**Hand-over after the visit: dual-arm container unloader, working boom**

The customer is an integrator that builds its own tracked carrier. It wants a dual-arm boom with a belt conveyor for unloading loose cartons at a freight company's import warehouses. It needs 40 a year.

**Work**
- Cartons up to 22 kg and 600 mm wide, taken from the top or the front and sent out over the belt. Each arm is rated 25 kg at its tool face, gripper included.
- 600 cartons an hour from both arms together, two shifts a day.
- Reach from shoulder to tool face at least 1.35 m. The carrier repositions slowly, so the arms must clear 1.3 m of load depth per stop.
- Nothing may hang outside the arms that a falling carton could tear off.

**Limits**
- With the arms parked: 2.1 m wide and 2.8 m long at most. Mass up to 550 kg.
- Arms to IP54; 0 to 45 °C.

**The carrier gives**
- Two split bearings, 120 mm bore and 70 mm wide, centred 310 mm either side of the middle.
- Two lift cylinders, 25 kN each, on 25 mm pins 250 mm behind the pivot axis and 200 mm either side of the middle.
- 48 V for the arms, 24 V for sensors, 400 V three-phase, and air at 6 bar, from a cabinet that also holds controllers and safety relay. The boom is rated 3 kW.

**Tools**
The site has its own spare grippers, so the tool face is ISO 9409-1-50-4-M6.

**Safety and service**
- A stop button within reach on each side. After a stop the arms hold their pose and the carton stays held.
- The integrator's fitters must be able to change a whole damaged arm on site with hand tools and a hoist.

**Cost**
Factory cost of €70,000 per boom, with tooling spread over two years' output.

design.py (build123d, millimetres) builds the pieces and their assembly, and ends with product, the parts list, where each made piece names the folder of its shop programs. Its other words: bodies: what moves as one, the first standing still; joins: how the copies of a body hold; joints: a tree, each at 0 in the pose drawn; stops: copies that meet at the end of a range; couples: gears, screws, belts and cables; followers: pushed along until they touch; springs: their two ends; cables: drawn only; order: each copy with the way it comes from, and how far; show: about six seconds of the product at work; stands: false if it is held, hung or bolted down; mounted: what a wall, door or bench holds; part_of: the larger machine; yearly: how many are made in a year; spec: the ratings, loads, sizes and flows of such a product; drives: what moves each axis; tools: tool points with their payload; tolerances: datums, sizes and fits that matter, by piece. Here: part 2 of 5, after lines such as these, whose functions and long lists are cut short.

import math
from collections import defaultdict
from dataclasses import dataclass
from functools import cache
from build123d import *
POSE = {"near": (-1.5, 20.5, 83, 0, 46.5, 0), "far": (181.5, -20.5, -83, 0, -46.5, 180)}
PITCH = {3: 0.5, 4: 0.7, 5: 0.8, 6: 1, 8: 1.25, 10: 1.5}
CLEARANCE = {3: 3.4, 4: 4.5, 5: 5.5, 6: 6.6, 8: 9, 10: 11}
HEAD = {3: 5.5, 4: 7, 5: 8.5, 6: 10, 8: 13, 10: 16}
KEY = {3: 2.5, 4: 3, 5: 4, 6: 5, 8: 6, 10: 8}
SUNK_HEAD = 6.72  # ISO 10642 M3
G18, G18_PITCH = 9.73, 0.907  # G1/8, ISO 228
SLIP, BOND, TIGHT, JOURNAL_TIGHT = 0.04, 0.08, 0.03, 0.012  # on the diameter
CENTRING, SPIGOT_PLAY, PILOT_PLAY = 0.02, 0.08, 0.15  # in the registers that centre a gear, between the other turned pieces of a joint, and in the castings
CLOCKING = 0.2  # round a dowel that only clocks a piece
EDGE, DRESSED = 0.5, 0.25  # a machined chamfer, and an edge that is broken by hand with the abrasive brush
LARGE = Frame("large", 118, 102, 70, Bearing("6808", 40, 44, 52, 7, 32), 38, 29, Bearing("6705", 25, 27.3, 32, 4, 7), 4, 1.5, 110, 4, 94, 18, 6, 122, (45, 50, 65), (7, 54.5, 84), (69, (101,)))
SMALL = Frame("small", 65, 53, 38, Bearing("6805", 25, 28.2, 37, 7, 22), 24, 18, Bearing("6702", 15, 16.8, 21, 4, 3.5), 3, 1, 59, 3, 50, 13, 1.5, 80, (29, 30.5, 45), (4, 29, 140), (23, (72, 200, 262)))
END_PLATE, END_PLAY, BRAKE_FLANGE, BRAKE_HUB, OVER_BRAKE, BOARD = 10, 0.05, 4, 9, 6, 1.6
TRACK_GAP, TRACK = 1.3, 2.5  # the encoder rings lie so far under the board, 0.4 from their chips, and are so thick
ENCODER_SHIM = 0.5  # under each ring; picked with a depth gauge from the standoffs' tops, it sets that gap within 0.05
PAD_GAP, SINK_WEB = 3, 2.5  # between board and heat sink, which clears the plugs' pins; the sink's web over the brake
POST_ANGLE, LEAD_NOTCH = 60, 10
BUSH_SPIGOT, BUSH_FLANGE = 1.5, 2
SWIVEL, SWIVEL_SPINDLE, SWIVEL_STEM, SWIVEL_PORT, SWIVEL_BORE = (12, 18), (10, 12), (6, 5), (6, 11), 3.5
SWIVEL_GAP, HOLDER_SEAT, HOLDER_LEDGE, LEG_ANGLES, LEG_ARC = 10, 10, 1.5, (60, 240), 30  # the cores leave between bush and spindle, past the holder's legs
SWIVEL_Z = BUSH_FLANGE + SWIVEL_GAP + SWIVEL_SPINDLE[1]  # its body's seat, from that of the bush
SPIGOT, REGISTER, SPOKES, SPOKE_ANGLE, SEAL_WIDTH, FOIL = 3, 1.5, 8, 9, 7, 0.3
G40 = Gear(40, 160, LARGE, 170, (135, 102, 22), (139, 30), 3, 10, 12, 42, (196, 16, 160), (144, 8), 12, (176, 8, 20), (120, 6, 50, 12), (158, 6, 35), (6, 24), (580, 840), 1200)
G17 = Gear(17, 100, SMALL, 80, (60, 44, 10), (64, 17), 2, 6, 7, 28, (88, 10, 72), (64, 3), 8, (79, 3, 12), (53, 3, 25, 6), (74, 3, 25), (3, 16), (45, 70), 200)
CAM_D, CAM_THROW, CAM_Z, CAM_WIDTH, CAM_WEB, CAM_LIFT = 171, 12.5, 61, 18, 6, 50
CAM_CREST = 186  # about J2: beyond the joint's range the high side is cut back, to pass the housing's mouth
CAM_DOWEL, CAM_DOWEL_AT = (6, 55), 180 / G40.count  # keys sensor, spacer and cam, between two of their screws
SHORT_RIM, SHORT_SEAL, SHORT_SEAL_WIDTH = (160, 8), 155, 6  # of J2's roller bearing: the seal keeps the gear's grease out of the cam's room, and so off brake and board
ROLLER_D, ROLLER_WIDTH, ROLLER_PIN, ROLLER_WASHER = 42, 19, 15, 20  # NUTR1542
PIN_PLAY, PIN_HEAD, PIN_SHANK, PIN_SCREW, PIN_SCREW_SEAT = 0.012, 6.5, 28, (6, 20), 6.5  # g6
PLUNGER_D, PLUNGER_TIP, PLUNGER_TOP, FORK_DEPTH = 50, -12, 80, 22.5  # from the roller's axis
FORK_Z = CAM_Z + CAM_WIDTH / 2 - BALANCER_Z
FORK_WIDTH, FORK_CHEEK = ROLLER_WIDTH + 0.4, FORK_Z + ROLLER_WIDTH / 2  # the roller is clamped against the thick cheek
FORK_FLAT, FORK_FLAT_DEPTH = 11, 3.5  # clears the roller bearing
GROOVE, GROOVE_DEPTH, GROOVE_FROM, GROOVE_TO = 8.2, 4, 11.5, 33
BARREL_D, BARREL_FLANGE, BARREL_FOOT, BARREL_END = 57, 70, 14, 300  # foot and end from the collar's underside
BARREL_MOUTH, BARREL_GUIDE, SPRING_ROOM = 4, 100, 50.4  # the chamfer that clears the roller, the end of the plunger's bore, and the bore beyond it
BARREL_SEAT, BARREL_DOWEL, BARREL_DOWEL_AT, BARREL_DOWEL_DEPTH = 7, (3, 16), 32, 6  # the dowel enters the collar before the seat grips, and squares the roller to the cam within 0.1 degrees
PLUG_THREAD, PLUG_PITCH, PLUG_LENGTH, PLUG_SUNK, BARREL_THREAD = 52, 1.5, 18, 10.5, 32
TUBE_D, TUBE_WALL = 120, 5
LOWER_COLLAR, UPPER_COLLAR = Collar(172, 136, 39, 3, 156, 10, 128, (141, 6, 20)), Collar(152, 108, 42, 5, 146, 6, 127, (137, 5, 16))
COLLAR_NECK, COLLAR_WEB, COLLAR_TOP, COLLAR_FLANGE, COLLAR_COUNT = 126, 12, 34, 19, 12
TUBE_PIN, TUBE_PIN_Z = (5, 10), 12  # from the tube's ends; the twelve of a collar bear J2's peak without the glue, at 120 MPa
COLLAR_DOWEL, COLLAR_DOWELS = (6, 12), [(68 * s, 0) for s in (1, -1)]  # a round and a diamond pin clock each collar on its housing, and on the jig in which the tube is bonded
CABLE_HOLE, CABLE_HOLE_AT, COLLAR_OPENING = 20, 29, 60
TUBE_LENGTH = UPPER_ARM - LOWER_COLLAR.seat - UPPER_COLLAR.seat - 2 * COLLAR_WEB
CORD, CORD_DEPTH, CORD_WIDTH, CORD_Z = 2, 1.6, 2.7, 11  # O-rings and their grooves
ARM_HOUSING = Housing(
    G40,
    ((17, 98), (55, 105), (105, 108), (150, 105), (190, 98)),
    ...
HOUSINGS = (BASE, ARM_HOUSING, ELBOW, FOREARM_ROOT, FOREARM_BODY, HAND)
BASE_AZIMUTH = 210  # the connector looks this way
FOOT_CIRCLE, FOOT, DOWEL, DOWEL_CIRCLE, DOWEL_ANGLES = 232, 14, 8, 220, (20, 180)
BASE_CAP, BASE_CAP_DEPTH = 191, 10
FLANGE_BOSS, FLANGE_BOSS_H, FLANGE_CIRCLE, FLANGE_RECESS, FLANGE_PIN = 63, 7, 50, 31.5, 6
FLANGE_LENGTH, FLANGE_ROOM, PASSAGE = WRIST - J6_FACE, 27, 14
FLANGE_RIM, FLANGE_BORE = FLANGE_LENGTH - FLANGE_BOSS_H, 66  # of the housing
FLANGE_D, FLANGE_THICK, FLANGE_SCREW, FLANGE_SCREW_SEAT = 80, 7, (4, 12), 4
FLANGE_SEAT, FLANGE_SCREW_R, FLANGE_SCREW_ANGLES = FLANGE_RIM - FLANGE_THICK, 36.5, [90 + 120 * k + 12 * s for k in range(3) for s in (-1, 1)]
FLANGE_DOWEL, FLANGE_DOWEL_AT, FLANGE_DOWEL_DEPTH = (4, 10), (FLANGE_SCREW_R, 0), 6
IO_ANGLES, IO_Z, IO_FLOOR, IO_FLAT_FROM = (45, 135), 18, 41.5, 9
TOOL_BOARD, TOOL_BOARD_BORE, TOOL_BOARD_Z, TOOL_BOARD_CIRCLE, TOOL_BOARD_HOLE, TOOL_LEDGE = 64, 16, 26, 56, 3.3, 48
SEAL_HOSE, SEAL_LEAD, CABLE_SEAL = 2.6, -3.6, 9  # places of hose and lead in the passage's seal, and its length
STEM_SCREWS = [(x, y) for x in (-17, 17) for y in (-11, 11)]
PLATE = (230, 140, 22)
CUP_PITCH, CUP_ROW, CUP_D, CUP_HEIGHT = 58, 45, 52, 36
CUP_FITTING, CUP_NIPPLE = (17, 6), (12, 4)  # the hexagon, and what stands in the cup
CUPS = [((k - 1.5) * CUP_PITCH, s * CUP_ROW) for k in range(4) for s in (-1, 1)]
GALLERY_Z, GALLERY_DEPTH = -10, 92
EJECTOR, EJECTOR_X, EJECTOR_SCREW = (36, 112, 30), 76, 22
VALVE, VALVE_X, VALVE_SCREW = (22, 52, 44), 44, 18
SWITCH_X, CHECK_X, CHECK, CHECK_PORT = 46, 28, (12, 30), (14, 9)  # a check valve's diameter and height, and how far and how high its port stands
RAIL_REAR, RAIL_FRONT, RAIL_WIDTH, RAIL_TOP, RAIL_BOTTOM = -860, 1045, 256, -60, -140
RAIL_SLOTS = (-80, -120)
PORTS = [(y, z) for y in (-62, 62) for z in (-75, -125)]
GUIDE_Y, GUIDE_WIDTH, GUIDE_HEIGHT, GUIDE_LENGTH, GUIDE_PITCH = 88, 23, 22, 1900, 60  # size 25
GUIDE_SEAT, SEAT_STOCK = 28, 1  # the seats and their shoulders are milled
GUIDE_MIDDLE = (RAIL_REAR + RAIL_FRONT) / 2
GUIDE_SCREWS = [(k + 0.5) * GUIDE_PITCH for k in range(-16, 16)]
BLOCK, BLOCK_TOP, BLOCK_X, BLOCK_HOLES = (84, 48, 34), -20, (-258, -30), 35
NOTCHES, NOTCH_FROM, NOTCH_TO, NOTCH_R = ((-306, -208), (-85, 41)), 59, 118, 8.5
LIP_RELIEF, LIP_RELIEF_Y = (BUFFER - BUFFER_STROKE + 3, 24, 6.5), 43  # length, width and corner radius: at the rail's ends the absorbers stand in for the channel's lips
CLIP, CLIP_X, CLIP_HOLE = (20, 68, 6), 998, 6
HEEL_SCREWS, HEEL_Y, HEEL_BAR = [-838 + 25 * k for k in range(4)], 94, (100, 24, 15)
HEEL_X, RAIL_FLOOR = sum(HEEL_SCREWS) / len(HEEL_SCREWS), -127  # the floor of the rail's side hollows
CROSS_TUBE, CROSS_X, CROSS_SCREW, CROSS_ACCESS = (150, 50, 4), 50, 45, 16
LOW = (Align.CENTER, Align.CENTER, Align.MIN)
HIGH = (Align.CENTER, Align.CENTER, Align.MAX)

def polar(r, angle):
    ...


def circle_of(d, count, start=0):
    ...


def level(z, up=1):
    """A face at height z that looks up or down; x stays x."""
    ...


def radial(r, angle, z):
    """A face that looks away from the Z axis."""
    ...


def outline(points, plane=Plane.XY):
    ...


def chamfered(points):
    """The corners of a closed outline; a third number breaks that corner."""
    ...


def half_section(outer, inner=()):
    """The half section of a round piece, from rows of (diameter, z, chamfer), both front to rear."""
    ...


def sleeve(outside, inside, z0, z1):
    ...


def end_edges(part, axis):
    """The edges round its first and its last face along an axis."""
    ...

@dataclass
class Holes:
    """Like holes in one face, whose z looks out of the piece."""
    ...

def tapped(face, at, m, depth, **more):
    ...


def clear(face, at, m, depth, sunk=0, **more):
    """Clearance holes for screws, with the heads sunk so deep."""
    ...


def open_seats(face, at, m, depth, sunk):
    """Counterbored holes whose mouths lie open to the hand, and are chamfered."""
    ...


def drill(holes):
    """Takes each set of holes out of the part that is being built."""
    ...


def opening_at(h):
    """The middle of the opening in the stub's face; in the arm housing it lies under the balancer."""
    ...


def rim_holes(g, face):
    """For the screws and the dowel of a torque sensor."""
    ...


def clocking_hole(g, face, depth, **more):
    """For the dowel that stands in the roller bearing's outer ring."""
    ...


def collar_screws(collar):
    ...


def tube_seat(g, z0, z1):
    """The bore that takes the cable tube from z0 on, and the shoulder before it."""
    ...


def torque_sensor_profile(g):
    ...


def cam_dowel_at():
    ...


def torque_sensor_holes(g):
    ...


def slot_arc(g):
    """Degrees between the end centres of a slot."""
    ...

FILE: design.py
def spoke_slots(g, width):
    with BuildSketch() as slots:
        for k in range(SPOKES):
            SlotArc(Edge.make_circle(g.slot[0] / 2, start_angle=360 * k / SPOKES, end_angle=360 * k / SPOKES + slot_arc(g)), width)
    return slots.sketch


def make_torque_sensor(g):
    """A hub on eight spokes; its rim is the band at the joint's seam."""
    with BuildPart() as sensor:
        revolve(half_section(*torque_sensor_profile(g)), Axis.Z)
        extrude(spoke_slots(g, g.slot[1]), g.z_spline, mode=Mode.SUBTRACT)
        drill(torque_sensor_holes(g))
    return sensor.part


def motor_housing_profile(g):
    f, z, seat = g.frame, g.z_flange, g.frame.bearing.outside
    spigot, flange = g.rollers[0] - CENTRING, g.outside - PILOT_PLAY
    outer = [(seat + 4, z - 3, EDGE), (seat + 4, z - 1), (spigot, z - 1, 0.3), (spigot, z), (flange, z, EDGE), (flange, g.z_ledge, EDGE), (f.case, g.z_ledge), (f.case, g.z_plate, EDGE)]
    inner = [(seat - 4, z - 3), (seat - 4, z - 1), (seat, z - 1), (seat, z + 6, EDGE), (f.stator - 4, z + 6), (f.stator - 4, g.z_stator), (f.stator, g.z_stator), (f.stator, g.z_plate, EDGE)]
    return outer, inner


def posts(f):
    return circle_of(f.post_circle, 3, POST_ANGLE)


def motor_housing_holes(g):
    front = level(g.z_flange, -1)
    return [clear(front, circle_of(g.fixing[0], g.count, 180 / g.count), g.fixing[1], g.flange), clocking_hole(g, front, g.flange, through=True), tapped(level(g.z_plate), posts(g.frame), g.frame.post_m, 10)]


def lead_notch(f, z):
    """The stator's lead runs to the rear in this notch of end plate and brake, inside the case's diameter, so that the housing slides over it."""
    d, r, angle = f.lead
    with BuildSketch(level(z)) as notch, Locations(Rot(0, 0, angle)):
        SlotCenterPoint((f.case / 2 + d, 0), (r, 0), d + 2)
    return notch.sketch


def make_motor_housing(g):
    with BuildPart() as housing:
        revolve(half_section(*motor_housing_profile(g)), Axis.Z)
        with Locations(Rot(0, 0, g.frame.lead[2]) * Pos(g.frame.case / 2, 0, g.z_plate)):
            Box(20, g.frame.lead[0] + 2, LEAD_NOTCH, align=HIGH, mode=Mode.SUBTRACT)  # for the stator's lead
        drill(motor_housing_holes(g))
    return housing.part


def end_plate_profile(f):
    spigot, seat, width = f.stator - SPIGOT_PLAY, f.bearing.outside, f.bearing.width
    return [(spigot, -2.5, EDGE), (spigot, 0), (f.case, 0, EDGE), (f.case, END_PLATE, EDGE)], [(seat, -2.5, EDGE), (seat, width), (seat - 4, width), (seat - 4, END_PLATE)]


def end_plate_holes(f):
    return [clear(level(END_PLATE), posts(f), f.post_m, END_PLATE)]


def make_end_plate(f):
    with BuildPart() as plate:
        revolve(half_section(*end_plate_profile(f)), Axis.Z)
        extrude(lead_notch(f, END_PLATE), -END_PLATE - 3, mode=Mode.SUBTRACT)
        drill(end_plate_holes(f))
    return plate.part


def rotor_shaft_profile(g):
    """Wave generator, front bearing, rotor, rear bearing, brake disc and encoder ring follow each other; in its ends sit the cable tube's seal and bearing."""
    f, z, (front, rear) = g.frame, g.z_flange, g.shaft
    seat, journal, free, rotor = f.seat + TIGHT, f.bearing.bore + JOURNAL_TIGHT, f.bearing.bore - 0.2, math.ceil(f.bearing.race)
    outer = [(seat, front, EDGE), (seat, g.z_rollers - 1), (free, g.z_rollers - 1), (free, z - 3), (journal, z - 2), (journal, z + 6), (rotor, z + 6), (rotor, z + 10), (rotor + 4, z + 10)]
    outer += [(rotor + 4, z + 12), (rotor, z + 12), (rotor, g.z_plate - 1, 0.3), (journal, g.z_plate - 1), (journal, g.z_plate + 6.3), (seat, g.z_plate + 7), (seat, rear, EDGE)]
    mouth, seal, bearing = f.tube_bearing.outside, front + f.tube_seal, rear - f.tube_bearing.width
    return outer, [(mouth, front, 0.3), (mouth, seal), (f.bore, seal), (f.bore, bearing), (mouth - JOURNAL_TIGHT, bearing), (mouth - JOURNAL_TIGHT, rear, 0.3)]


def make_rotor_shaft(g):
    with BuildPart() as shaft:
        revolve(half_section(*rotor_shaft_profile(g)), Axis.Z)
    return shaft.part


def make_cable_tube(g):
    """Turns with the output, carries its encoder ring and keeps the cables off the rotor; ground for the seal and the bearing that run on it."""
    with BuildPart() as tube:
        with BuildSketch():
            Circle((g.frame.tube - CENTRING) / 2)
            Circle(g.frame.tube / 2 - g.frame.tube_wall, mode=Mode.SUBTRACT)
        extrude(amount=g.tube_length)
    return tube.part


def board_bore(f):
    return f.tube - 2 * f.tube_wall + 2


def make_cable_bush(f):
    """One in the sensor and one in the board keep the twisting cables off every edge of the hollow shaft."""
    hole, bore = board_bore(f), f.tube - 2 * f.tube_wall - 0.6
    with BuildPart() as bush:
        revolve(half_section([(hole - 0.3, -BUSH_SPIGOT), (hole - 0.3, 0), (hole + 3, 0), (hole + 3, BUSH_FLANGE)], [(bore, -BUSH_SPIGOT, 0.3), (bore, BUSH_FLANGE)]), Axis.Z)
        fillet(bush.edges().group_by(Axis.Z)[-1].sort_by(SortBy.RADIUS)[0], 1.5)
    return bush.part


def make_swivel_holder():
    """A cable bush with two round-edged legs, which carry a cup for the air swivel's body."""
    outside, seat, ledge, foot, top = board_bore(SMALL) + 3, SWIVEL[0] + 0.2, SWIVEL_SPINDLE[0] + 1, SWIVEL_Z - HOLDER_LEDGE, SWIVEL_Z + HOLDER_SEAT
    bush = make_cable_bush(SMALL)
    with BuildPart() as holder:
        add(bush)
        with BuildSketch():
            for angle in LEG_ANGLES:
                SlotArc(Edge.make_circle((outside + seat) / 4, start_angle=angle - LEG_ARC / 2, end_angle=angle + LEG_ARC / 2), (outside - seat) / 2 - 0.3)
        extrude(amount=foot)
        revolve(half_section([(outside, foot), (outside, top, EDGE)], [(ledge, foot), (ledge, SWIVEL_Z), (seat, SWIVEL_Z), (seat, top, EDGE)]), Axis.Z)
    return holder.part


def board_flat(f):
    """The board is cut back toward the stub, to let the cables by."""
    return round(0.37 * f.board)


def board_notch(f):
    """The leads of stator and brake come up through its rim: radius of its middle, and width."""
    return f.board / 2 - f.lead[0] / 2 - 2, f.lead[0] + 5


def make_drive_board(f):
    with BuildPart() as board:
        with BuildSketch():
            Circle(f.board / 2)
            with Locations((board_flat(f), 0)):
                Rectangle(f.board, f.board, align=(Align.MIN, Align.CENTER), mode=Mode.SUBTRACT)
            with Locations(Rot(0, 0, f.lead[2])):
                SlotCenterPoint((f.board / 2, 0), (board_notch(f)[0], 0), board_notch(f)[1], mode=Mode.SUBTRACT)
            Circle(board_bore(f) / 2, mode=Mode.SUBTRACT)
            with Locations(posts(f)):
                Circle(f.post_m / 2 + 0.15, mode=Mode.SUBTRACT)
            if f is LARGE:
                with Locations(TERMINALS):
                    Circle(1.6, mode=Mode.SUBTRACT)  # under the terminals' screws
        extrude(amount=BOARD)
    return board.part


# All plugs are on the boards' open side: the middle of each, and from there to where its lead leaves it. The two that lie flat clear J2's cover.
PLUGS = {
    LARGE: {
        "edge": (37.5, -23, (20, 0, 0)), "bore": (0, -46, (0, 20, 0)), "wrist": (-40, -26, (0, 0, 20)),
        "edge control": (38, -3, (0, 0, 9)), "bore control": (-26, -12, (0, 0, 9)), "sensor": (-20, -42, (0, 0, 5)), "brake": (17, 48, (0, 0, 5)),
    },
    SMALL: {
        "edge": (25.5, -10, (0, 0, 19)), "bore": (-14, -25, (0, 0, 19)), "motor": (-10, 27, (0, 0, 15)),
        "edge control": (23.5, 5, (0, 0, 9)), "bore control": (2, -15, (0, 0, 9)), "sensor": (-26, -14, (0, 0, 5)), "brake": (-31, 12, (0, 0, 5)),
    },
}
# The three cores of a large stator end in angled ring lugs on screw terminals, which leave them room to bend under J2's cover
TERMINALS, STATOR_CORE = [(-29 + 11 * k, 43) for k in range(3)], 3.2

# Loose FEP cores and the air hose share each hollow shaft. Diameter, finish, and the place among the others in a link
LEADS = {
    "plus": (4.2, "red plastic", (-5.5, 2.5)), "minus": (4.2, "black plastic", (-5.5, -2.5)), "wrist": (4.5, "black plastic", (-5, 0)),
    "control": (4, "#7a4fa0 plastic", (1, -6)), "hose": (6, "#3a78c8 plastic", (4.5, 2)),
}
LANES = {  # radius and angle in the cable tube
    LARGE: {"plus": (6.5, 115), "minus": (6.5, 65), "wrist": (6.5, 120), "control": (7.5, 205), "hose": (6.5, 340), "sensor": (8, 270)},
    SMALL: {"hose": (0, 0)},
}
# Through J4, J5 and J6 the leads run as single cores of fine strands in thin ETFE, greased, in one open layer round the hose; CAN is a twisted pair, the sensor's lead a screened quad.
# Only their ends hold them, and each has a service loop over the board. Diameter, angle in the cable tube, and place along the plug
WRIST_CORES = {
    "wrist": ((2, 170, -2.5), (2, 200, 2.5)),
    "control": ((1.2, 276, -3.75), (1.2, 294, -2.25), (1.2, 312, -0.75), (1.2, 330, 0.75), (1.6, 352, 3)),
    "sensor": ((2, 140, 0),),
}
CORE_LAYER, SERVICE_LOOP = 4.6, 55  # the layer's radius; the loop's height, where the cover leaves so much room


# ---------------------------------------------------------------- bought pieces of a joint


def make_ring(outside, inside, height, z=0):
    with BuildPart() as ring:
        revolve(sleeve(outside, inside, z, z + height), Axis.Z)
    return ring.part


def ball_track(b, grow):
    """The row of balls, as one ring."""
    return Solid.make_torus((b.bore + b.outside) / 4, (b.outside - b.bore) / 7 + grow, level(b.width / 2))


def make_inner_ring(b):
    with BuildPart() as ring:
        revolve(sleeve(b.race, b.bore, 0, b.width), Axis.Z)
        add(ball_track(b, 0))
    return ring.part


def make_outer_ring(b):
    with BuildPart() as ring:
        revolve(sleeve(b.outside, b.race + 0.5, 0, b.width), Axis.Z)
        add(ball_track(b, 0.02), mode=Mode.SUBTRACT)
    return ring.part

def make_circular_spline(g):
    outside, teeth, width = g.spline
    with BuildPart() as spline:
        revolve(half_section([(outside, g.z_spline, EDGE), (outside, g.z_rollers, EDGE)], [(teeth, g.z_spline), (teeth, g.z_rollers)]), Axis.Z)
        drill([clear(level(g.z_rollers), circle_of(g.hub[0], g.count), g.hub[1], width)])
    return spline.part


def make_flexspline(g):
    """Its brim has a register in the roller bearing's outer ring, and takes that of the motor housing."""
    cup, z, lip, register = g.spline[1] - 0.2, g.z_flange - g.brim, g.rollers[0] + 0.6, g.rollers[0] + 3 - CENTRING
    outer = [(cup, g.z_spline + 3), (cup, z), (lip, z), (lip, z - REGISTER + 0.2), (register, z - REGISTER + 0.2, 0.3), (register, z), (g.outside - 0.4, z), (g.outside - 0.4, g.z_flange)]
    inner = [(cup - 2, g.z_spline + 3), (cup - 2, z + 0.6), (g.rollers[0], z + 0.6), (g.rollers[0], g.z_flange)]
    with BuildPart() as hat:
        revolve(half_section(outer, inner), Axis.Z)
        drill([clear(level(g.z_flange), circle_of(g.fixing[0], g.count, 180 / g.count), g.fixing[1], g.brim), clocking_hole(g, level(g.z_flange), g.brim, through=True)])
    return hat.part


def make_wave_generator(g):
    d, front, rear = g.spline[1] - 2.4, g.z_spline + 4, g.z_rollers - 1
    with BuildPart() as wave:
        revolve(half_section([(d, front, EDGE), (d, rear, EDGE)], [(g.frame.seat, front), (g.frame.seat, rear)]), Axis.Z)
        for z in (front, rear - 1):
            revolve(sleeve(0.94 * d, 0.8 * d, z, z + 1), Axis.Z, mode=Mode.SUBTRACT)  # the flexible bearing's cage
    return wave.part


def make_roller_inner(g):
    """Its collar centres the circular spline."""
    circle, m, _, sunk = g.hub
    z, width, outside, collar, bore = g.z_rollers, g.rollers[1] - 1, g.rollers[0] - 0.1, g.spline[0] + CENTRING, g.spline[1] + 1
    with BuildPart() as ring:
        revolve(half_section([(outside, z - REGISTER), (outside, z + width)], [(collar, z - REGISTER, 0.3), (collar, z), (bore, z), (bore, z + width)]), Axis.Z)
        drill([Holes(level(g.z_rollers + width), circle_of(circle, g.count), CLEARANCE[m], width, True, counterbore=(HEAD[m] + 0.6, sunk))])
    return ring.part


def roller_outer_holes(g):
    back, (circle, m, _), (d, length) = level(g.z_rollers + g.rollers[1]), g.fixing, g.dowel
    return [tapped(back, circle_of(circle, g.count, 180 / g.count), m, 13), Holes(back, [(circle / 2, 0)], d, length / 4)]


def make_roller_outer(g, short=False):
    """The lip seal sits on a shoulder in its rim; at J2 the rim is short and slim, to clear cam and plunger."""
    z, back, bore, register, outside = g.z_rollers, g.z_rollers + g.rollers[1], g.rollers[0] + 0.1, g.rollers[0] + 3, g.outside - 0.1
    seal, width, front = (SHORT_SEAL, SHORT_SEAL_WIDTH, z - SHORT_RIM[1]) if short else (g.seal, SEAL_WIDTH, g.z_seal)
    outer = [(SHORT_RIM[0], front), (SHORT_RIM[0], z), (outside, z)] if short else [(outside, front)]
    inner = [(seal, front, EDGE), (seal, front + width), (seal - 4, front + width), (seal - 4, z), (bore, z), (bore, back - REGISTER), (register, back - REGISTER), (register, back)]
    with BuildPart() as ring:
        revolve(half_section([*outer, (outside, back, EDGE)], inner), Axis.Z)
        drill(roller_outer_holes(g))
    return ring.part


def make_lip_seal(outside, inside, width=SEAL_WIDTH):
    """Its open side, with the lip, looks toward +z and the grease."""
    s, back = min(outside - inside, 14), 0.22 * width
    inner = [(inside + 0.3 * s, 0), (inside, 0.57 * width), (inside, 0.72 * width), (inside + 0.22 * s, 0.72 * width), (inside + 0.45 * s, back), (outside - 0.3 * s, back), (outside - 0.3 * s, width)]
    with BuildPart() as seal:
        revolve(half_section([(outside, 0), (outside, width, 0.07 * width)], inner), Axis.Z)
    return seal.part


def make_stator(g):
    f = g.frame
    outer = [(f.stator - BOND, 0), (f.stator - BOND, g.stator - 4), (f.stator - 3, g.stator - 4), (f.stator - 3, g.stator, 1)]
    with BuildPart() as stator:
        revolve(half_section(outer, [(f.air_gap + 0.5, 0), (f.air_gap + 0.5, g.stator)]), Axis.Z)
    return stator.part


def make_rotor(g):
    return make_ring(g.frame.air_gap - 0.5, math.ceil(g.frame.bearing.race) + BOND, g.stator - 8)


def make_brake(f):
    """Magnet, armature and springs, round the room of the disc."""
    hub, room = math.ceil(f.bearing.race) + 2, f.brake_d - 10
    outer = [(f.case, 0), (f.case, BRAKE_FLANGE), (f.brake_d, BRAKE_FLANGE), (f.brake_d, f.brake_h, 1)]
    with BuildPart() as brake:
        revolve(half_section(outer, [(hub, 0), (hub, 2.8), (room, 2.8), (room, 6.2), (hub, 6.2), (hub, f.brake_h)]), Axis.Z)
        extrude(lead_notch(f, 0), BRAKE_FLANGE, mode=Mode.SUBTRACT)
        drill([clear(level(BRAKE_FLANGE), posts(f), f.post_m, BRAKE_FLANGE)])
    return brake.part


def make_brake_disc(f):
    hub, disc = math.ceil(f.bearing.race), f.brake_d - 12
    with BuildPart() as part:
        revolve(half_section([(hub, -3), (hub, 3), (disc, 3), (disc, 6), (hub, 6), (hub, BRAKE_HUB)], [(f.seat, -3), (f.seat, BRAKE_HUB)]), Axis.Z)
    return part.part


def make_motor_encoder(f):
    """Stands on its shim, on the brake disc's hub; its track lies level with the output ring's, and round it."""
    top, hub, (_, inside, outside) = f.brake_h + OVER_BRAKE - TRACK_GAP, math.ceil(f.bearing.race), f.encoder
    foot, under, floor = BRAKE_HUB + ENCODER_SHIM, f.brake_h + 0.6, top - TRACK - 0.5
    with BuildPart() as ring:
        revolve(half_section([(hub, foot), (hub, under), (outside, under), (outside, top)], [(f.seat + BOND, foot), (f.seat + BOND, floor), (inside, floor), (inside, top)]), Axis.Z)
    return ring.part


def make_output_encoder(f):
    return make_ring(f.encoder[0], f.tube, TRACK)


def make_output_shim(f):
    """The output ring stands on it, on the tube's bearing: the tube's length and the gear's stack don't count in the air gap."""
    return make_ring(f.tube_bearing.race, f.tube + 0.1, ENCODER_SHIM)


def make_motor_shim(f):
    return make_ring(math.ceil(f.bearing.race), f.seat + 0.2, ENCODER_SHIM)


def heat_sink_profile(f):
    room, bore, web = f.brake_d + 1, f.encoder[2] + 2, f.sink - SINK_WEB
    return [(f.case, 0, 0.3), (f.case, f.sink, 0.3)], [(room, 0, 0.3), (room, web), (bore, web), (bore, f.sink)]


def heat_sink_holes(f):
    return [clear(level(f.sink_foot), posts(f), f.post_m, f.sink_foot, above=1)]


def sink_slots(f):
    """Half widths: round a standoff, for its wrench, and round the leads of stator and brake."""
    return HEAD[f.post_m] / 2 + 2, f.lead[0] + 2


def make_heat_sink(f):
    """A hood over the brake, clamped on paste under the standoffs; it leads the bridge's heat through the motor's housing to the casting."""
    wrench, leads = sink_slots(f)
    outward = (Align.MIN, Align.CENTER, Align.MIN)
    with BuildPart() as sink:
        revolve(half_section(*heat_sink_profile(f)), Axis.Z)
        with Locations((posts(f)[0][0] - wrench, 0, f.sink_foot)):
            Box(f.case, f.case, f.sink, align=outward, mode=Mode.SUBTRACT)  # two standoffs, and the cables toward the stub
        with Locations(Pos(0, 0, f.sink_foot) * Rot(0, 0, 180)):
            Box(f.case, 2 * wrench, f.sink, align=outward, mode=Mode.SUBTRACT)
        with Locations(Rot(0, 0, f.lead[2])):
            Box(f.case, 2 * leads, f.sink, align=outward, mode=Mode.SUBTRACT)
        drill(heat_sink_holes(f))
    return sink.part


def make_thermal_pad(f):
    """Putty, which flows and doesn't bend the board; drawn as fitted. The large one is cut round the terminals' pins."""
    with BuildPart() as pad:
        revolve(Rot(0, 0, f.pads[1][0]) * sleeve(f.case - 1, f.encoder[2] + 2, 0, PAD_GAP), Axis.Z, f.pads[0])
        if f is LARGE:
            with Locations(TERMINALS[0]), Locations((-5.5, -5.5)):
                Box(f.case, f.case, PAD_GAP, align=Align.MIN, mode=Mode.SUBTRACT)
    return pad.part


def make_rotor_shim(f):
    """Picked to leave the rotor its end play; it takes the wave generator's thrust to the rear."""
    return make_ring(f.bearing.outside - 0.5, f.bearing.race + 2.5, 1 - END_PLAY)


def make_strain_gauge(g):
    """A foil ring over the spokes."""
    return make_ring(g.slot[0] + g.slot[1] / 2, g.slot[0] - g.slot[1] / 2, FOIL, 1 - FOIL)


def make_potting(g):
    """Soft silicone over the gauges and in the slots, which lie outside the lip seal."""
    with BuildPart() as potting:
        revolve(sleeve(sum(g.slot) + 0.9, g.slot[0] - g.slot[1] - 3, -0.5, 1), Axis.Z)
        extrude(spoke_slots(g, g.slot[1] - 0.04), g.ring[1] - 1)
        add(make_strain_gauge(g), mode=Mode.SUBTRACT)
    return potting.part


def make_swivel_body():
    """z = 0 looks toward the spindle; bearing, seal and collets aren't drawn"""
    (d, length), (stem, depth), (hose, socket) = SWIVEL, SWIVEL_STEM, SWIVEL_PORT
    inner = [(stem + SLIP, 0), (stem + SLIP, depth), (SWIVEL_BORE, depth), (SWIVEL_BORE, length - socket), (hose, length - socket), (hose, length)]
    with BuildPart() as body:
        revolve(half_section([(d, 0), (d, length, EDGE)], inner), Axis.Z)
    return body.part


def make_swivel_spindle():
    (d, length), (stem, depth), (hose, socket) = SWIVEL_SPINDLE, SWIVEL_STEM, SWIVEL_PORT
    inner = [(hose, -length), (hose, socket - length), (SWIVEL_BORE, socket - length), (SWIVEL_BORE, depth)]
    with BuildPart() as spindle:
        revolve(half_section([(d, -length, EDGE), (d, -0.1), (stem, -0.1), (stem, depth)], inner), Axis.Z)
    return spindle.part


def standoff_stud(f):
    return f.sink_foot + BRAKE_FLANGE + END_PLATE + 2 * f.post_m


def standoff_threads(f):
    return [{"male": True, "d": f.post_m, "pitch": PITCH[f.post_m], "from": [0, 0, 0], "to": [0, 0, -standoff_stud(f)]}, *tapped(level(f.post), [(0, 0)], f.post_m, 10).threads()]


def make_standoff(f):
    with BuildPart() as post:
        with BuildSketch():
            RegularPolygon(HEAD[f.post_m] / 2, 6, major_radius=False, rotation=30)
        extrude(amount=f.post)
        Cylinder(f.post_m / 2, standoff_stud(f), align=HIGH)
        with Locations(level(f.post)):
            Cylinder(f.post_m / 2, 10, align=HIGH, mode=Mode.SUBTRACT)
    return post.part


def o_ring_for(bore):
    """The size of the O-ring that seals in this bore."""
    return math.floor(bore - 2 * CORD_DEPTH - 0.2)


O_RINGS = sorted({TUBE_D, o_ring_for(BASE_CAP), *(o_ring_for(h.rear_bore) for h in HOUSINGS[1:])})


def make_o_ring(size):
    with BuildPart() as ring:
        Torus((size + CORD) / 2, CORD / 2)
    return ring.part


# ---------------------------------------------------------------- gravity compensator


def cam_spacer_profile():
    (hub, teeth, _), z = G40.spline, G40.z_spline
    outer = [(hub, z, EDGE), (hub, CAM_Z, EDGE), (teeth - SPIGOT_PLAY, CAM_Z), (teeth - SPIGOT_PLAY, z + CAM_LIFT + 2, EDGE)]
    return outer, [(teeth, z, EDGE), (teeth, G40.z_tube + CAM_LIFT - 2), *tube_seat(G40, G40.z_tube + CAM_LIFT, z + CAM_LIFT + 2)]


def cam_spacer_holes():
    face, length = level(CAM_Z), CAM_Z - G40.z_spline
    return [clear(face, circle_of(G40.hub[0], G40.count), G40.hub[1], length), Holes(face, [cam_dowel_at()], CAM_DOWEL[0], length, True, reamed=True)]


def make_cam_spacer():
    with BuildPart() as spacer:
        revolve(half_section(*cam_spacer_profile()), Axis.Z)
        drill(cam_spacer_holes())
    return spacer.part


CAM_BORE, CAM_RECESS, CAM_CORNER = G40.spline[1] + 0.15, G40.spline[0] + 2, 0.8


def cam_holes():
    face = level(CAM_WEB)
    return [clear(face, circle_of(G40.hub[0], G40.count), G40.hub[1], CAM_WEB), Holes(face, [polar(G40.hub[0] / 2, CAM_DOWEL_AT + 180)], CAM_DOWEL[0] + CLOCKING, CAM_WEB, True)]


def make_cam():
    """An eccentric ring round the circular spline; its low side looks up."""
    with BuildPart() as cam:
        with Locations((-CAM_THROW, 0)):
            Cylinder(CAM_D / 2, CAM_WIDTH, align=LOW)
        Cylinder(CAM_CREST / 2, CAM_WIDTH, align=LOW, mode=Mode.INTERSECT)
        revolve(half_section([(CAM_BORE, 0), (CAM_BORE, CAM_WEB), (CAM_RECESS, CAM_WEB), (CAM_RECESS, CAM_WIDTH)]), Axis.Z, mode=Mode.SUBTRACT)
        fillet(cam.edges().filter_by_position(Axis.Z, CAM_WEB, CAM_WEB).filter_by(GeomType.CIRCLE).sort_by(SortBy.RADIUS)[-1], CAM_CORNER)
        drill(cam_holes())
    return cam.part


def roller_height(angle):
    """From J2 to the roller's axis."""
    along, across = polar(CAM_THROW, angle)
    return math.sqrt(((CAM_D + ROLLER_D) / 2) ** 2 - across**2) - along


def plunger_profile():
    d = PLUNGER_D - 0.06
    return [(d, PLUNGER_TIP, 1), (d, PLUNGER_TOP, 1)], [(0, PLUNGER_TIP), (0, 42), (30, 42), (30, PLUNGER_TOP, EDGE)]


def plunger_holes():
    """The pin goes in through the thin cheek, its screw through the thick one."""
    r, end = PLUNGER_D / 2, FORK_CHEEK - ROLLER_WIDTH + PIN_SHANK + 0.5
    return {
        "pin": [Holes(radial(r, 180, 0), [(0, 0)], ROLLER_PIN, r + end, reamed=True, above=1), Holes(radial(r, 180, 0), [(0, 0)], ROLLER_WASHER, r + FORK_Z, reamed=True)],
        "screw": [clear(radial(r, 0, 0), [(0, 0)], PIN_SCREW[0], r - end, PIN_SCREW_SEAT)],
    }


def make_plunger():
    """Along z from the roller's axis; x runs along J2."""
    with BuildPart() as plunger:
        revolve(half_section(*plunger_profile()), Axis.Z)
        with Locations((FORK_CHEEK - FORK_WIDTH / 2, 0, FORK_DEPTH)):
            Box(FORK_WIDTH, PLUNGER_D, 40, align=HIGH, mode=Mode.SUBTRACT)
        with Locations((FORK_FLAT + 10, 0, PLUNGER_TIP)):
            Box(20, PLUNGER_D, FORK_FLAT_DEPTH, align=LOW, mode=Mode.SUBTRACT)
        with BuildSketch(radial(PLUNGER_D / 2, 0, (GROOVE_FROM + GROOVE_TO) / 2)):
            SlotCenterToCenter(GROOVE_TO - GROOVE_FROM, GROOVE)
        extrude(amount=-GROOVE_DEPTH, mode=Mode.SUBTRACT)
        drill(each for side in plunger_holes().values() for each in side)
        bore = plunger_holes()["pin"][0]
        drill([Holes(bore.face, bore.at, bore.d - 0.2, bore.drilled)])  # the drill goes past the reamer
    return plunger.part


def make_track_roller():
    """Its side washers stand half a millimetre over the outer ring."""
    outer = [(ROLLER_WASHER, 0), (ROLLER_WASHER, 0.5), (ROLLER_D, 0.5, EDGE), (ROLLER_D, ROLLER_WIDTH - 0.5, EDGE), (ROLLER_WASHER, ROLLER_WIDTH - 0.5), (ROLLER_WASHER, ROLLER_WIDTH)]
    with BuildPart() as roller:
        revolve(half_section(outer, [(ROLLER_PIN, 0, 0.3), (ROLLER_PIN, ROLLER_WIDTH, 0.3)]), Axis.Z)
    return roller.part


def roller_pin_profile():
    """From its shoulder."""
    head, shank = ROLLER_WASHER - PIN_PLAY, ROLLER_PIN - PIN_PLAY
    return [(head, -PIN_HEAD, EDGE), (head, 0), (shank, 0), (shank, PIN_SHANK, EDGE)], ()


def roller_pin_holes():
    return [tapped(level(PIN_SHANK), [(0, 0)], PIN_SCREW[0], 15)]


def make_roller_pin():
    """It slides into roller and fork; a screw draws its shoulder against the roller's washers and inner ring."""
    with BuildPart() as pin:
        revolve(half_section(*roller_pin_profile()), Axis.Z)
        drill(roller_pin_holes())
    return pin.part


def barrel_profile():
    """From the collar's underside."""
    end, thread = BARREL_END, BARREL_END - BARREL_THREAD
    outer = [(BARREL_FLANGE, -BARREL_FOOT, EDGE), (BARREL_FLANGE, 0), (BARREL_D + TIGHT, 0), (BARREL_D + TIGHT, BARREL_SEAT), (BARREL_D - 0.4, BARREL_SEAT + 1), (BARREL_D - 0.4, end, EDGE)]
    bore = [(PLUNGER_D, -BARREL_FOOT, BARREL_MOUTH), (PLUNGER_D, BARREL_GUIDE), (SPRING_ROOM, BARREL_GUIDE + 2), (SPRING_ROOM, thread - 4)]
    return outer, [*bore, (PLUG_THREAD + 0.4, thread - 4), (PLUG_THREAD + 0.4, thread), (PLUG_THREAD, thread), (PLUG_THREAD, end)]


def barrel_holes():
    """For the guide screw and the dowel, drilled in one jig."""
    return [tapped(radial(BARREL_FLANGE / 2, 0, -BARREL_FOOT / 2), [(0, 0)], 8, 11, through=True), Holes(level(-BARREL_FOOT, -1), [(0, BARREL_DOWEL_AT)], BARREL_DOWEL[0], BARREL_FOOT, True, reamed=True)]


def make_spring_barrel():
    with BuildPart() as barrel:
        revolve(half_section(*barrel_profile()), Axis.Z)
        drill(barrel_holes())
    return barrel.part


PLUG_Z = LOWER_COLLAR.seat + BARREL_END - PLUG_SUNK - PLUG_LENGTH  # from J2


def make_balancer_spring():
    return make_ring(PLUNGER_D - 1, 26, PLUG_Z - roller_height(POSE["near"][1]) - PLUNGER_TOP)


def spring_plug_profile():
    return [(PLUG_THREAD, 0, 1), (PLUG_THREAD, PLUG_LENGTH)], ()


def spring_plug_holes():
    """For a pin wrench."""
    return [Holes(level(PLUG_LENGTH), circle_of(32, 2), 6, 8, pointed=True)]


def make_spring_plug():
    """Its thread starts before it meets the spring, and then gives the preload."""
    with BuildPart() as plug:
        revolve(half_section(*spring_plug_profile()), Axis.Z)
        drill(spring_plug_holes())
    return plug.part


# ---------------------------------------------------------------- upper arm and tool flange


def collar_profile(collar):
    """From the face that seats in the housing's recess. It is screwed on outside the tube, so that the arm parts there."""
    pilot, web = collar.pilot - PILOT_PLAY, [(0, 0), (0, COLLAR_WEB)] if collar is LOWER_COLLAR else [(COLLAR_OPENING, 0, EDGE), (COLLAR_OPENING, COLLAR_WEB, EDGE)]
    outer = [(pilot, 0, EDGE), (pilot, collar.flange, EDGE), (collar.socket, collar.flange), (collar.socket, COLLAR_TOP, EDGE)]
    return outer, [*web, (TUBE_D + 0.2, COLLAR_WEB), (TUBE_D + 0.2, COLLAR_TOP, EDGE)]


SLEEVE_RING_Z, SLEEVE_SEAT, SLEEVE_BOSS = COLLAR_TOP + 3.7, 66, 9


def sleeve_face(r, z=COLLAR_WEB + TUBE_PIN_Z, hand=1):
    """For the screw that keeps a sleeve in place, between two pins on the arm's inner side."""
    return radial(r, hand * 180 / COLLAR_COUNT, z)


def make_collar_sleeve(collar):
    """A collar's cone. Its O-ring seals on the tube, along which it slides away to bare the collar's screws. Inside"""
    (circle, m, _), foot, top = collar.screws, collar.recess, collar.recess + collar.height
    mouth, neck, groove = collar.pilot + 0.6, TUBE_D + 0.6, TUBE_D + 2 * CORD_DEPTH
    low, high, step = SLEEVE_RING_Z - CORD_WIDTH / 2, SLEEVE_RING_Z + CORD_WIDTH / 2, COLLAR_TOP + 0.8
    inner = [(mouth, foot), (mouth, collar.flange + 0.4), (circle + HEAD[m] + 0.8, collar.flange + m + 0.3), (collar.socket + 0.6, step), (neck, step), (neck, low), (groove, low), (groove, high), (neck, high), (neck, top)]
    with BuildPart() as room:
        revolve(half_section(inner), Axis.Z)
        with Locations(sleeve_face(collar.socket / 2 + 0.05)):
            Cylinder(SLEEVE_BOSS / 2, 20, align=LOW, mode=Mode.SUBTRACT)
    with BuildPart() as cone:
        revolve(half_section([(collar.d, foot), (collar.d, foot + 3), (COLLAR_NECK, top)]), Axis.Z)
        add(room.part, mode=Mode.SUBTRACT)
        drill([clear(sleeve_face(collar.d / 2), [(0, 0)], 3, (collar.d - TUBE_D) / 2, collar.d / 2 - SLEEVE_SEAT)])
    return cone.part


def pin_faces(d, z):
    return [radial(d / 2, 360 * k / COLLAR_COUNT, z) for k in range(COLLAR_COUNT)]


def pin_holes(d, z, wall):
    """Reamed through collar and tube together, once they are bonded."""
    return [Holes(face, [(0, 0)], TUBE_PIN[0], wall + 0.5, True, reamed=True) for face in pin_faces(d, z)]


def collar_holes(collar):
    face = level(0, -1)
    barrel = Holes(face, [(opening_at(ARM_HOUSING)[0], -BARREL_DOWEL_AT)], BARREL_DOWEL[0] + 0.1, COLLAR_WEB, True)
    way = [Holes(face, [(-CABLE_HOLE_AT, 0)], CABLE_HOLE, COLLAR_WEB, True), barrel] * (collar is LOWER_COLLAR)
    wall = (collar.socket - TUBE_D) / 2
    return {
        "web": [clear(face, collar_screws(collar), collar.screws[1], collar.flange), Holes(face, COLLAR_DOWELS, COLLAR_DOWEL[0], collar.flange, True, reamed=True), *way],
        "socket": [*pin_holes(collar.socket, COLLAR_WEB + TUBE_PIN_Z, wall), clear(sleeve_face(collar.socket / 2), [(0, 0)], 3, wall + 0.5)],
    }


def make_collar(collar):
    with BuildPart() as part:
        revolve(half_section(*collar_profile(collar)), Axis.Z)
        if collar is LOWER_COLLAR:
            with Locations(opening_at(ARM_HOUSING)):
                Cylinder(BARREL_D / 2, COLLAR_WEB, align=LOW, mode=Mode.SUBTRACT)
        drill(each for side in collar_holes(collar).values() for each in side)
    return part.part


def arm_tube_holes():
    ends = ((TUBE_PIN_Z, 1), (TUBE_LENGTH - TUBE_PIN_Z, -1))
    return [each for z, hand in ends for each in (*pin_holes(TUBE_D, z, TUBE_WALL), tapped(sleeve_face(TUBE_D / 2, z, hand), [(0, 0)], 3, TUBE_WALL + 0.5, through=True))]


def make_arm_tube():
    """Turned to h8 over its whole length: the collars have an even glue line of 0.1, and the sleeves' O-rings a true land to slide and seal on."""
    with BuildPart() as tube:
        with BuildSketch():
            Circle(TUBE_D / 2)
            Circle(TUBE_D / 2 - TUBE_WALL, mode=Mode.SUBTRACT)
        extrude(amount=TUBE_LENGTH)
        chamfer(tube.edges().filter_by(GeomType.CIRCLE).group_by(SortBy.RADIUS)[-1], EDGE)
        drill(arm_tube_holes())
    return tube.part


FLANGE_SCREWS = [polar(FLANGE_SCREW_R, angle) for angle in FLANGE_SCREW_ANGLES]


def flange_housing_profile():
    """From the face on J6's torque sensor."""
    (d, _, pilot), recess = G17.ring, FLANGE_D + 0.4
    inner = [(pilot, 0, EDGE), (pilot, SPIGOT + 2), (FLANGE_BORE, SPIGOT + 2), (FLANGE_BORE, FLANGE_SEAT, 0.3), (recess, FLANGE_SEAT), (recess, FLANGE_RIM)]
    return [(d, 0, EDGE), (d, FLANGE_RIM, 2)], inner


def flange_housing_holes():
    seat = level(FLANGE_SEAT)
    return {
        "joint": rim_holes(G17, level(0, -1)),
        "tool": [tapped(seat, FLANGE_SCREWS, FLANGE_SCREW[0], 10), Holes(seat, [FLANGE_DOWEL_AT], FLANGE_DOWEL[0], FLANGE_DOWEL_DEPTH, reamed=True)],
        "sockets": [Holes(radial(IO_FLOOR, a, IO_Z), [(0, 0)], 8, IO_FLOOR - FLANGE_BORE / 2 + 1, True, 1) for a in IO_ANGLES],
    }


def make_flange_housing():
    """Each socket stands on a flat."""
    with BuildPart() as housing:
        revolve(half_section(*flange_housing_profile()), Axis.Z)
        with Locations([radial(IO_FLOOR, a, IO_FLAT_FROM) for a in IO_ANGLES]):
            Box(FLANGE_RIM, FLANGE_D, 5, align=(Align.MIN, Align.CENTER, Align.MIN), mode=Mode.SUBTRACT)
        drill(each for side in flange_housing_holes().values() for each in side)
    return housing.part


def tool_flange_profile():
    """From the tool board's seat to the tool's face."""
    spigot, floor = FLANGE_BORE - SLIP, FLANGE_LENGTH - 6
    outer = [(spigot, TOOL_BOARD_Z, EDGE), (spigot, FLANGE_SEAT), (FLANGE_D, FLANGE_SEAT, EDGE), (FLANGE_D, FLANGE_RIM, EDGE), (FLANGE_BOSS, FLANGE_RIM), (FLANGE_BOSS, FLANGE_LENGTH, EDGE)]
    return outer, [(TOOL_LEDGE, TOOL_BOARD_Z), (TOOL_LEDGE, FLANGE_ROOM), (PASSAGE, FLANGE_ROOM, EDGE), (PASSAGE, floor), (FLANGE_RECESS, floor), (FLANGE_RECESS, FLANGE_LENGTH, EDGE)]


TOOL_BOARD_SCREWS = circle_of(TOOL_BOARD_CIRCLE, 3, 30)
TOOL_PLUGS = {"trunk": (-5.5, 23.25), "gripper": (17, 0), IO_ANGLES[0]: (10, -15.5), IO_ANGLES[1]: (-10, -15.5)}


def tool_flange_holes():
    face, (d, length) = level(FLANGE_LENGTH), FLANGE_DOWEL
    screws = clear(level(FLANGE_RIM), FLANGE_SCREWS, FLANGE_SCREW[0], FLANGE_THICK, FLANGE_SCREW_SEAT)
    return {
        "joint": [tapped(level(TOOL_BOARD_Z, -1), TOOL_BOARD_SCREWS, 3, 7.5), Holes(level(FLANGE_SEAT, -1), [FLANGE_DOWEL_AT], d, length - FLANGE_DOWEL_DEPTH + 0.3, reamed=True)],
        "tool": [screws, tapped(face, circle_of(FLANGE_CIRCLE, 4, 45), 6, 10), Holes(face, [(FLANGE_CIRCLE / 2, 0)], FLANGE_PIN, 7, reamed=True)],
    }


def make_tool_flange():
    """It comes off from the tool's side, and brings the tool board with its fuse and plugs out with it."""
    with BuildPart() as flange:
        revolve(half_section(*tool_flange_profile()), Axis.Z)
        drill(each for side in tool_flange_holes().values() for each in side)
    return flange.part


def make_tool_board():
    """Gives the flange's sockets and the gripper their 24 V, inputs and outputs."""
    with BuildPart() as board:
        with BuildSketch():
            Circle(TOOL_BOARD / 2)
            Circle(TOOL_BOARD_BORE / 2, mode=Mode.SUBTRACT)
            with Locations(TOOL_BOARD_SCREWS):
                Circle(TOOL_BOARD_HOLE / 2, mode=Mode.SUBTRACT)
        extrude(amount=BOARD)
    return board.part


def make_cable_seal():
    """Shuts the flange's passage round hose and lead."""
    with BuildPart() as seal:
        revolve(half_section([(PASSAGE + 1, 0, 1), (PASSAGE + 1, CABLE_SEAL, 1)]), Axis.Z)
        drill([Holes(level(CABLE_SEAL), [(0, y)], d, CABLE_SEAL, True) for y, d in ((SEAL_HOSE, 6), (SEAL_LEAD, 4))])
    return seal.part


# ---------------------------------------------------------------- gripper


def port(face, at, depth):
    return Holes(face, at, G18, depth, pitch=G18_PITCH)

def gripper_plate_holes():
    """Four galleries, drilled from the ends, each join two cups to an ejector, a vacuum switch and the check valve of the blow-off air."""
    length, width, thick = PLATE
    top, bottom = level(0), level(-thick, -1)
    corners = [(a, b) for a in (-1, 1) for b in (-1, 1)]
    ends = [Plane((s * length / 2, 0, GALLERY_Z), x_dir=(0, 1, 0), z_dir=(s, 0, 0)) for s in (-1, 1)]
    sides = [Plane((0, s * width / 2, GALLERY_Z), x_dir=(1, 0, 0), z_dir=(0, s, 0)) for s in (-1, 1)]
    rows = [(-CUP_ROW, 0), (CUP_ROW, 0)]
    return {
        "ends": [h for end in ends for h in (Holes(end, rows, 8.8, GALLERY_DEPTH), port(end, rows, 10), tapped(end, [(0, 0)], 5, 8, countersink=5 + 2 * EDGE))],
        "sides": [tapped(side, [(x, 0) for x in (-CUP_PITCH, 0, CUP_PITCH)], 5, 8, countersink=5 + 2 * EDGE) for side in sides],
        "bottom": [port(bottom, CUPS, thick + GALLERY_Z - 3), open_seats(bottom, STEM_SCREWS, 6, thick, 7)],
        "top": [
            Holes(top, [(a * EJECTOR_X, b * CUP_ROW) for a, b in corners], 6, -GALLERY_Z - 1),
            tapped(top, [(a * x, b * CUP_ROW) for x in (SWITCH_X, CHECK_X) for a, b in corners], 5, -GALLERY_Z - 3),
            tapped(top, [(a * EJECTOR_X, b * EJECTOR_SCREW) for a, b in corners] + [(VALVE_X, s * VALVE_SCREW) for s in (-1, 1)], 4, 10),
        ],
    }


def make_gripper_plate():
    with BuildPart() as plate:
        with BuildSketch():
            RectangleRounded(*PLATE[:2], 4)
        extrude(amount=-PLATE[2])
        chamfer(end_edges(plate, Axis.Z), EDGE)
        drill(each for side in gripper_plate_holes().values() for each in side)
    return plate.part


def make_suction_cup():
    """A bellows cup, from the plate's underside down."""
    (_, hexagon), (d, length) = CUP_FITTING, CUP_NIPPLE
    outer = [(CUP_D, -CUP_HEIGHT), (CUP_D, 2 - CUP_HEIGHT), (36, -28), (CUP_D - 1, -23), (CUP_D - 1, -20), (24, -8), (20, -hexagon)]
    inner = [(CUP_D - 3, -CUP_HEIGHT), (30, -28), (CUP_D - 7, -21.5), (20, -hexagon - length), (d, -hexagon - length), (d, -hexagon)]
    with BuildPart() as cup:
        revolve(half_section(outer, inner), Axis.Z)
    return cup.part


def make_cup_fitting():
    """The barb that holds the cup isn't drawn"""
    (flats, hexagon), (d, length) = CUP_FITTING, CUP_NIPPLE
    with BuildPart() as fitting:
        revolve(half_section([(d, -hexagon - length), (d, 0), (G18, 0), (G18, 6)]), Axis.Z)
        with BuildSketch():
            RegularPolygon(flats / 2, 6, major_radius=False)
        extrude(amount=-hexagon)
        Hole(2.5)
    return fitting.part


def make_ejector():
    width, length, height = EJECTOR
    with BuildPart() as ejector:
        Box(width, length, height, align=LOW)
        fillet(ejector.edges().filter_by(Axis.Y).group_by(Axis.Z)[-1], 11)
        with Locations(Plane((0, length / 2, height / 2), z_dir=(0, 1, 0))):
            Cylinder(11, 10, align=LOW)  # silencer
        drill([clear(level(height), [(0, s * EJECTOR_SCREW) for s in (-1, 1)], 4, height, 7), Holes(level(0, -1), [(0, s * CUP_ROW) for s in (-1, 1)], 6, 12)])
    return ejector.part


def make_valve_block():
    with BuildPart() as block:
        Box(*VALVE, align=LOW)
        fillet(block.edges().filter_by(Axis.Y).group_by(Axis.Z)[-1], 4)
        drill([clear(level(VALVE[2]), [(0, s * VALVE_SCREW) for s in (-1, 1)], 4, VALVE[2], VALVE[2] - 23)])
    return block.part


def make_vacuum_switch():
    with BuildPart() as switch:
        revolve(half_section([(5, -4.5), (5, 0), (12, 0), (12, 10), (8, 10), (8, 16), (18, 16, 1), (18, 38, 1.5)]), Axis.Z)
    return switch.part


def make_check_valve():
    """Lets blow-off air into a gallery, and keeps the four galleries apart; its port swivels, and looks along x."""
    (d, height), (reach, z) = CHECK, CHECK_PORT
    with BuildPart() as valve:
        revolve(half_section([(5, -4.5), (5, 0), (9, 0), (9, 15), (d, 15, 1), (d, height, 1)]), Axis.Z)
        with Locations(radial(0, 0, z)):
            Cylinder(4, reach, align=LOW)
        drill([Holes(level(-4.5, -1), [(0, 0)], 2.5, z + 6), Holes(radial(reach, 0, z), [(0, 0)], 2, reach, counterbore=(4, 9))])
    return valve.part


def make_socket(thread, length, head, height):
    """A round connector, screwed in from outside."""
    with BuildPart() as socket:
        revolve(half_section([(thread, -length), (thread, 0), (head, 0), (head, height, EDGE)], [(0, -length), (0, 1), (head - 5, 1), (head - 5, height)]), Axis.Z)
    return socket.part


# ---------------------------------------------------------------- standard parts


def key_socket(m, z, depth):
    return Solid.extrude(outline(circle_of(KEY[m] / math.cos(math.pi / 6), 6), level(z)), (0, 0, -depth))


@cache
def make_cap_screw(m, length):
    """ISO 4762"""
    with BuildPart() as screw:
        revolve(half_section([(m, -length, 0.6 * PITCH[m]), (m, 0), (HEAD[m], 0), (HEAD[m], m, m / 10)]), Axis.Z)
        add(key_socket(m, m, 0.55 * m), mode=Mode.SUBTRACT)
    return screw.part


def make_sunk_screw(length):
    """ISO 10642 M3"""
    with BuildPart() as screw:
        revolve(half_section([(3, -length, 0.3), (3, (3 - SUNK_HEAD) / 2), (SUNK_HEAD, 0)]), Axis.Z)
        with BuildSketch():
            RegularPolygon(1, 6, major_radius=False)
        extrude(amount=-1.3, mode=Mode.SUBTRACT)
    return screw.part


def make_set_screw(d, length, key):
    with BuildPart() as screw:
        revolve(half_section([(d, -length, 0.5), (d, 0)]), Axis.Z)
        add(key_socket(key, 0, 0.5 * length), mode=Mode.SUBTRACT)
    return screw.part


def make_diamond_pin(d, length, head):
    """Its shank is pressed in; its head is relieved toward +x and -x, so that it only clocks the piece."""
    with BuildPart() as pin:
        revolve(half_section([(d + 0.02, 0, EDGE), (d + 0.02, length - head), (d - 0.02, length - head), (d - 0.02, length, EDGE)]), Axis.Z)
        with BuildSketch(level(length)):
            Circle(d)
            Polygon((0, 0.65 * d), (-0.4 * d, 0), (0, -0.65 * d), (0.4 * d, 0), align=None, mode=Mode.SUBTRACT)
        extrude(amount=-head, mode=Mode.SUBTRACT)
    return pin.part


def make_dowel(d, length):
    """ISO 2338"""
    with BuildPart() as pin:
        revolve(half_section([(d, 0, min(d / 10, 1)), (d, length, min(d / 10, 1))]), Axis.Z)
    return pin.part


# ---------------------------------------------------------------- rail; y from its middle, z from the deck


def facing(axis, sign, at):
    """A face across X or Y; its x is y or x, and its y is +-z."""
    return Plane((at, 0, 0), x_dir=(0, 1, 0), z_dir=(sign, 0, 0)) if axis == "x" else Plane((0, at, 0), x_dir=(1, 0, 0), z_dir=(0, sign, 0))


def on(face, points):
    """Points (x or y, z) in the coordinates of an upright face."""
    return [(u, z * face.y_dir.Z) for u, z in points]


def rail_section(stock=0):
    """Outline and hollows in (y, z): a channel for the belt on top, its return inside, two 8 mm slots in each side. As extruded, the guides' seats have stock."""
    w, top, bottom, seat = RAIL_WIDTH / 2, RAIL_TOP, RAIL_BOTTOM, GUIDE_Y + GUIDE_WIDTH / 2
    pad = [(seat - GUIDE_SEAT + 2, top), (seat - GUIDE_SEAT + 2, top + stock)] * bool(stock)
    slot = lambda z: [(w, z + 4.1), (w - 4.3, z + 4.1), (w - 4.3, z + 10), (w - 7.5, z + 10), (w - 12.3, z + 5), (w - 12.3, z - 5), (w - 7.5, z - 10), (w - 4.3, z - 10), (w - 4.3, z - 4.1), (w, z - 4.1)]
    half = [(38, -56), (38, -35, 1), (45, -35, 1), (45, top), *pad, (seat - stock, top + stock), (seat - stock, top + 3), (seat + 6, top + 3), (seat + 6, top), (113, top), (113, top - 2), (118, top - 2), (118, top), (w, top, 2)]
    half += [*slot(RAIL_SLOTS[0]), *slot(RAIL_SLOTS[1]), (w, bottom, 2)]
    side = [(38, -66, 2), (54, -66), (54, -83, 3), (70, -83, 2), (73, -75), (109, -75, 3), (109, RAIL_FLOOR, 3), (73, RAIL_FLOOR), (70, -117, 2), (54, -117, 3), (54, -134), (38, -134, 2)]
    pocket = [(114, -95, 1), (123, -95, 1), (123, -105, 1), (114, -105, 1)]
    flip = lambda points: [(-y, *rest) for y, *rest in points[::-1]]
    hollows = [[(-33, -62, 3), (33, -62, 3), (33, -134, 3), (-33, -134, 3)], side, flip(side), pocket, flip(pocket)]
    return chamfered(half + flip(half)), [chamfered(h) for h in hollows]


PORT_D = 6.8
CROSS_SCREWS = [(CROSS_X + a * CROSS_SCREW, b * GUIDE_Y) for a in (-1, 1) for b in (-1, 1)]


def rail_holes(side):
    ends = [facing("x", -1, RAIL_REAR), facing("x", 1, RAIL_FRONT)]
    floors = [facing("y", s, s * (RAIL_WIDTH / 2 - 12.3)) for s in (-1, 1)]
    return [
        tapped(level(RAIL_TOP), [(GUIDE_MIDDLE + x, s * GUIDE_Y) for x in GUIDE_SCREWS for s in (-1, 1)], 6, 15, through=True),
        tapped(level(RAIL_BOTTOM, -1), CROSS_SCREWS, 8, 13, through=True),
        clear(level(RAIL_BOTTOM, -1), [(x, side * HEEL_Y) for x in HEEL_SCREWS], 10, RAIL_FLOOR - RAIL_BOTTOM),
        *(tapped(end, on(end, PORTS), 8, 24, through=True) for end in ends),
        *(tapped(floor, on(floor, [(CLIP_X, z) for z in RAIL_SLOTS]), 5, 7, through=True) for floor in floors),
    ]


def lip_reliefs():
    """Their middles, which lie on the rail's ends."""
    return [(x, s * LIP_RELIEF_Y) for x in (RAIL_REAR, RAIL_FRONT) for s in (-1, 1)]


def make_side_rail(side):
    (rim, hollows), (length, width, radius) = rail_section(), LIP_RELIEF
    with BuildPart() as rail:
        with BuildSketch(Plane.YZ.offset(RAIL_REAR)):
            add(outline(rim))
            add([outline(h) for h in hollows], mode=Mode.SUBTRACT)
            with Locations(PORTS):
                Circle(PORT_D / 2, mode=Mode.SUBTRACT)
        extrude(amount=RAIL_FRONT - RAIL_REAR, dir=(1, 0, 0))
        chamfer([edge for end in rail.faces().filter_by(Axis.X) for edge in end.outer_wire().edges()], DRESSED)
        with BuildSketch(level(RAIL_TOP)), Locations(lip_reliefs()):
            RectangleRounded(2 * length, width, radius)
        extrude(amount=-RAIL_TOP, mode=Mode.SUBTRACT)
        drill(rail_holes(side))
    return rail.part


def guide_section(grow=0):
    w, waist = GUIDE_WIDTH / 2 + grow, 3
    half = [(w, -grow), (w, 8), (w - waist, 11), (w - waist, 14), (w, 17), (w, GUIDE_HEIGHT + grow, 1.5)]
    return outline(chamfered(half + [(-y, *rest) for y, *rest in half[::-1]]), Plane.YZ)


def make_guide_rail():
    with BuildPart() as guide:
        extrude(guide_section(), GUIDE_LENGTH / 2, both=True)
        drill([clear(level(GUIDE_HEIGHT), [(x, 0) for x in GUIDE_SCREWS], 6, GUIDE_HEIGHT, 9)])
    return guide.part


def block_screws(x=0, y=0):
    return [(x + a * BLOCK_HOLES / 2, y + b * BLOCK_HOLES / 2) for a in (-1, 1) for b in (-1, 1)]


def guide_block_holes():
    return [tapped(level(BLOCK_TOP - RAIL_TOP), block_screws(), 6, 9, through=True)]


def make_guide_block():
    with BuildPart() as block:
        with Locations((0, 0, BLOCK_TOP - RAIL_TOP)):
            Box(*BLOCK, align=HIGH)
        extrude(guide_section(0.06), BLOCK[0], both=True, mode=Mode.SUBTRACT)
        drill(guide_block_holes())
    return block.part


def carriage_notches(side):
    """Seats of the guide blocks as x0, x1, y0, y1: open on the outer side, closed toward the belt."""
    spans = [sorted((side * NOTCH_FROM, side * (RAIL_WIDTH / 2 + 20))), sorted((-side * NOTCH_FROM, -side * NOTCH_TO))]
    return [(*along, *across) for along in NOTCHES for across in spans]


def foot_points(circle, angles):
    """The base hangs upside down from its joint, so its angles run backward."""
    return [polar(circle / 2, BASE_AZIMUTH - a) for a in angles]


FOOT_SCREWS, FOOT_DOWELS = foot_points(FOOT_CIRCLE, range(45, 360, 90)), foot_points(DOWEL_CIRCLE, DOWEL_ANGLES)
CARRIAGE_SCREWS = [p for x in BLOCK_X for s in (-1, 1) for p in block_screws(x, s * GUIDE_Y)]
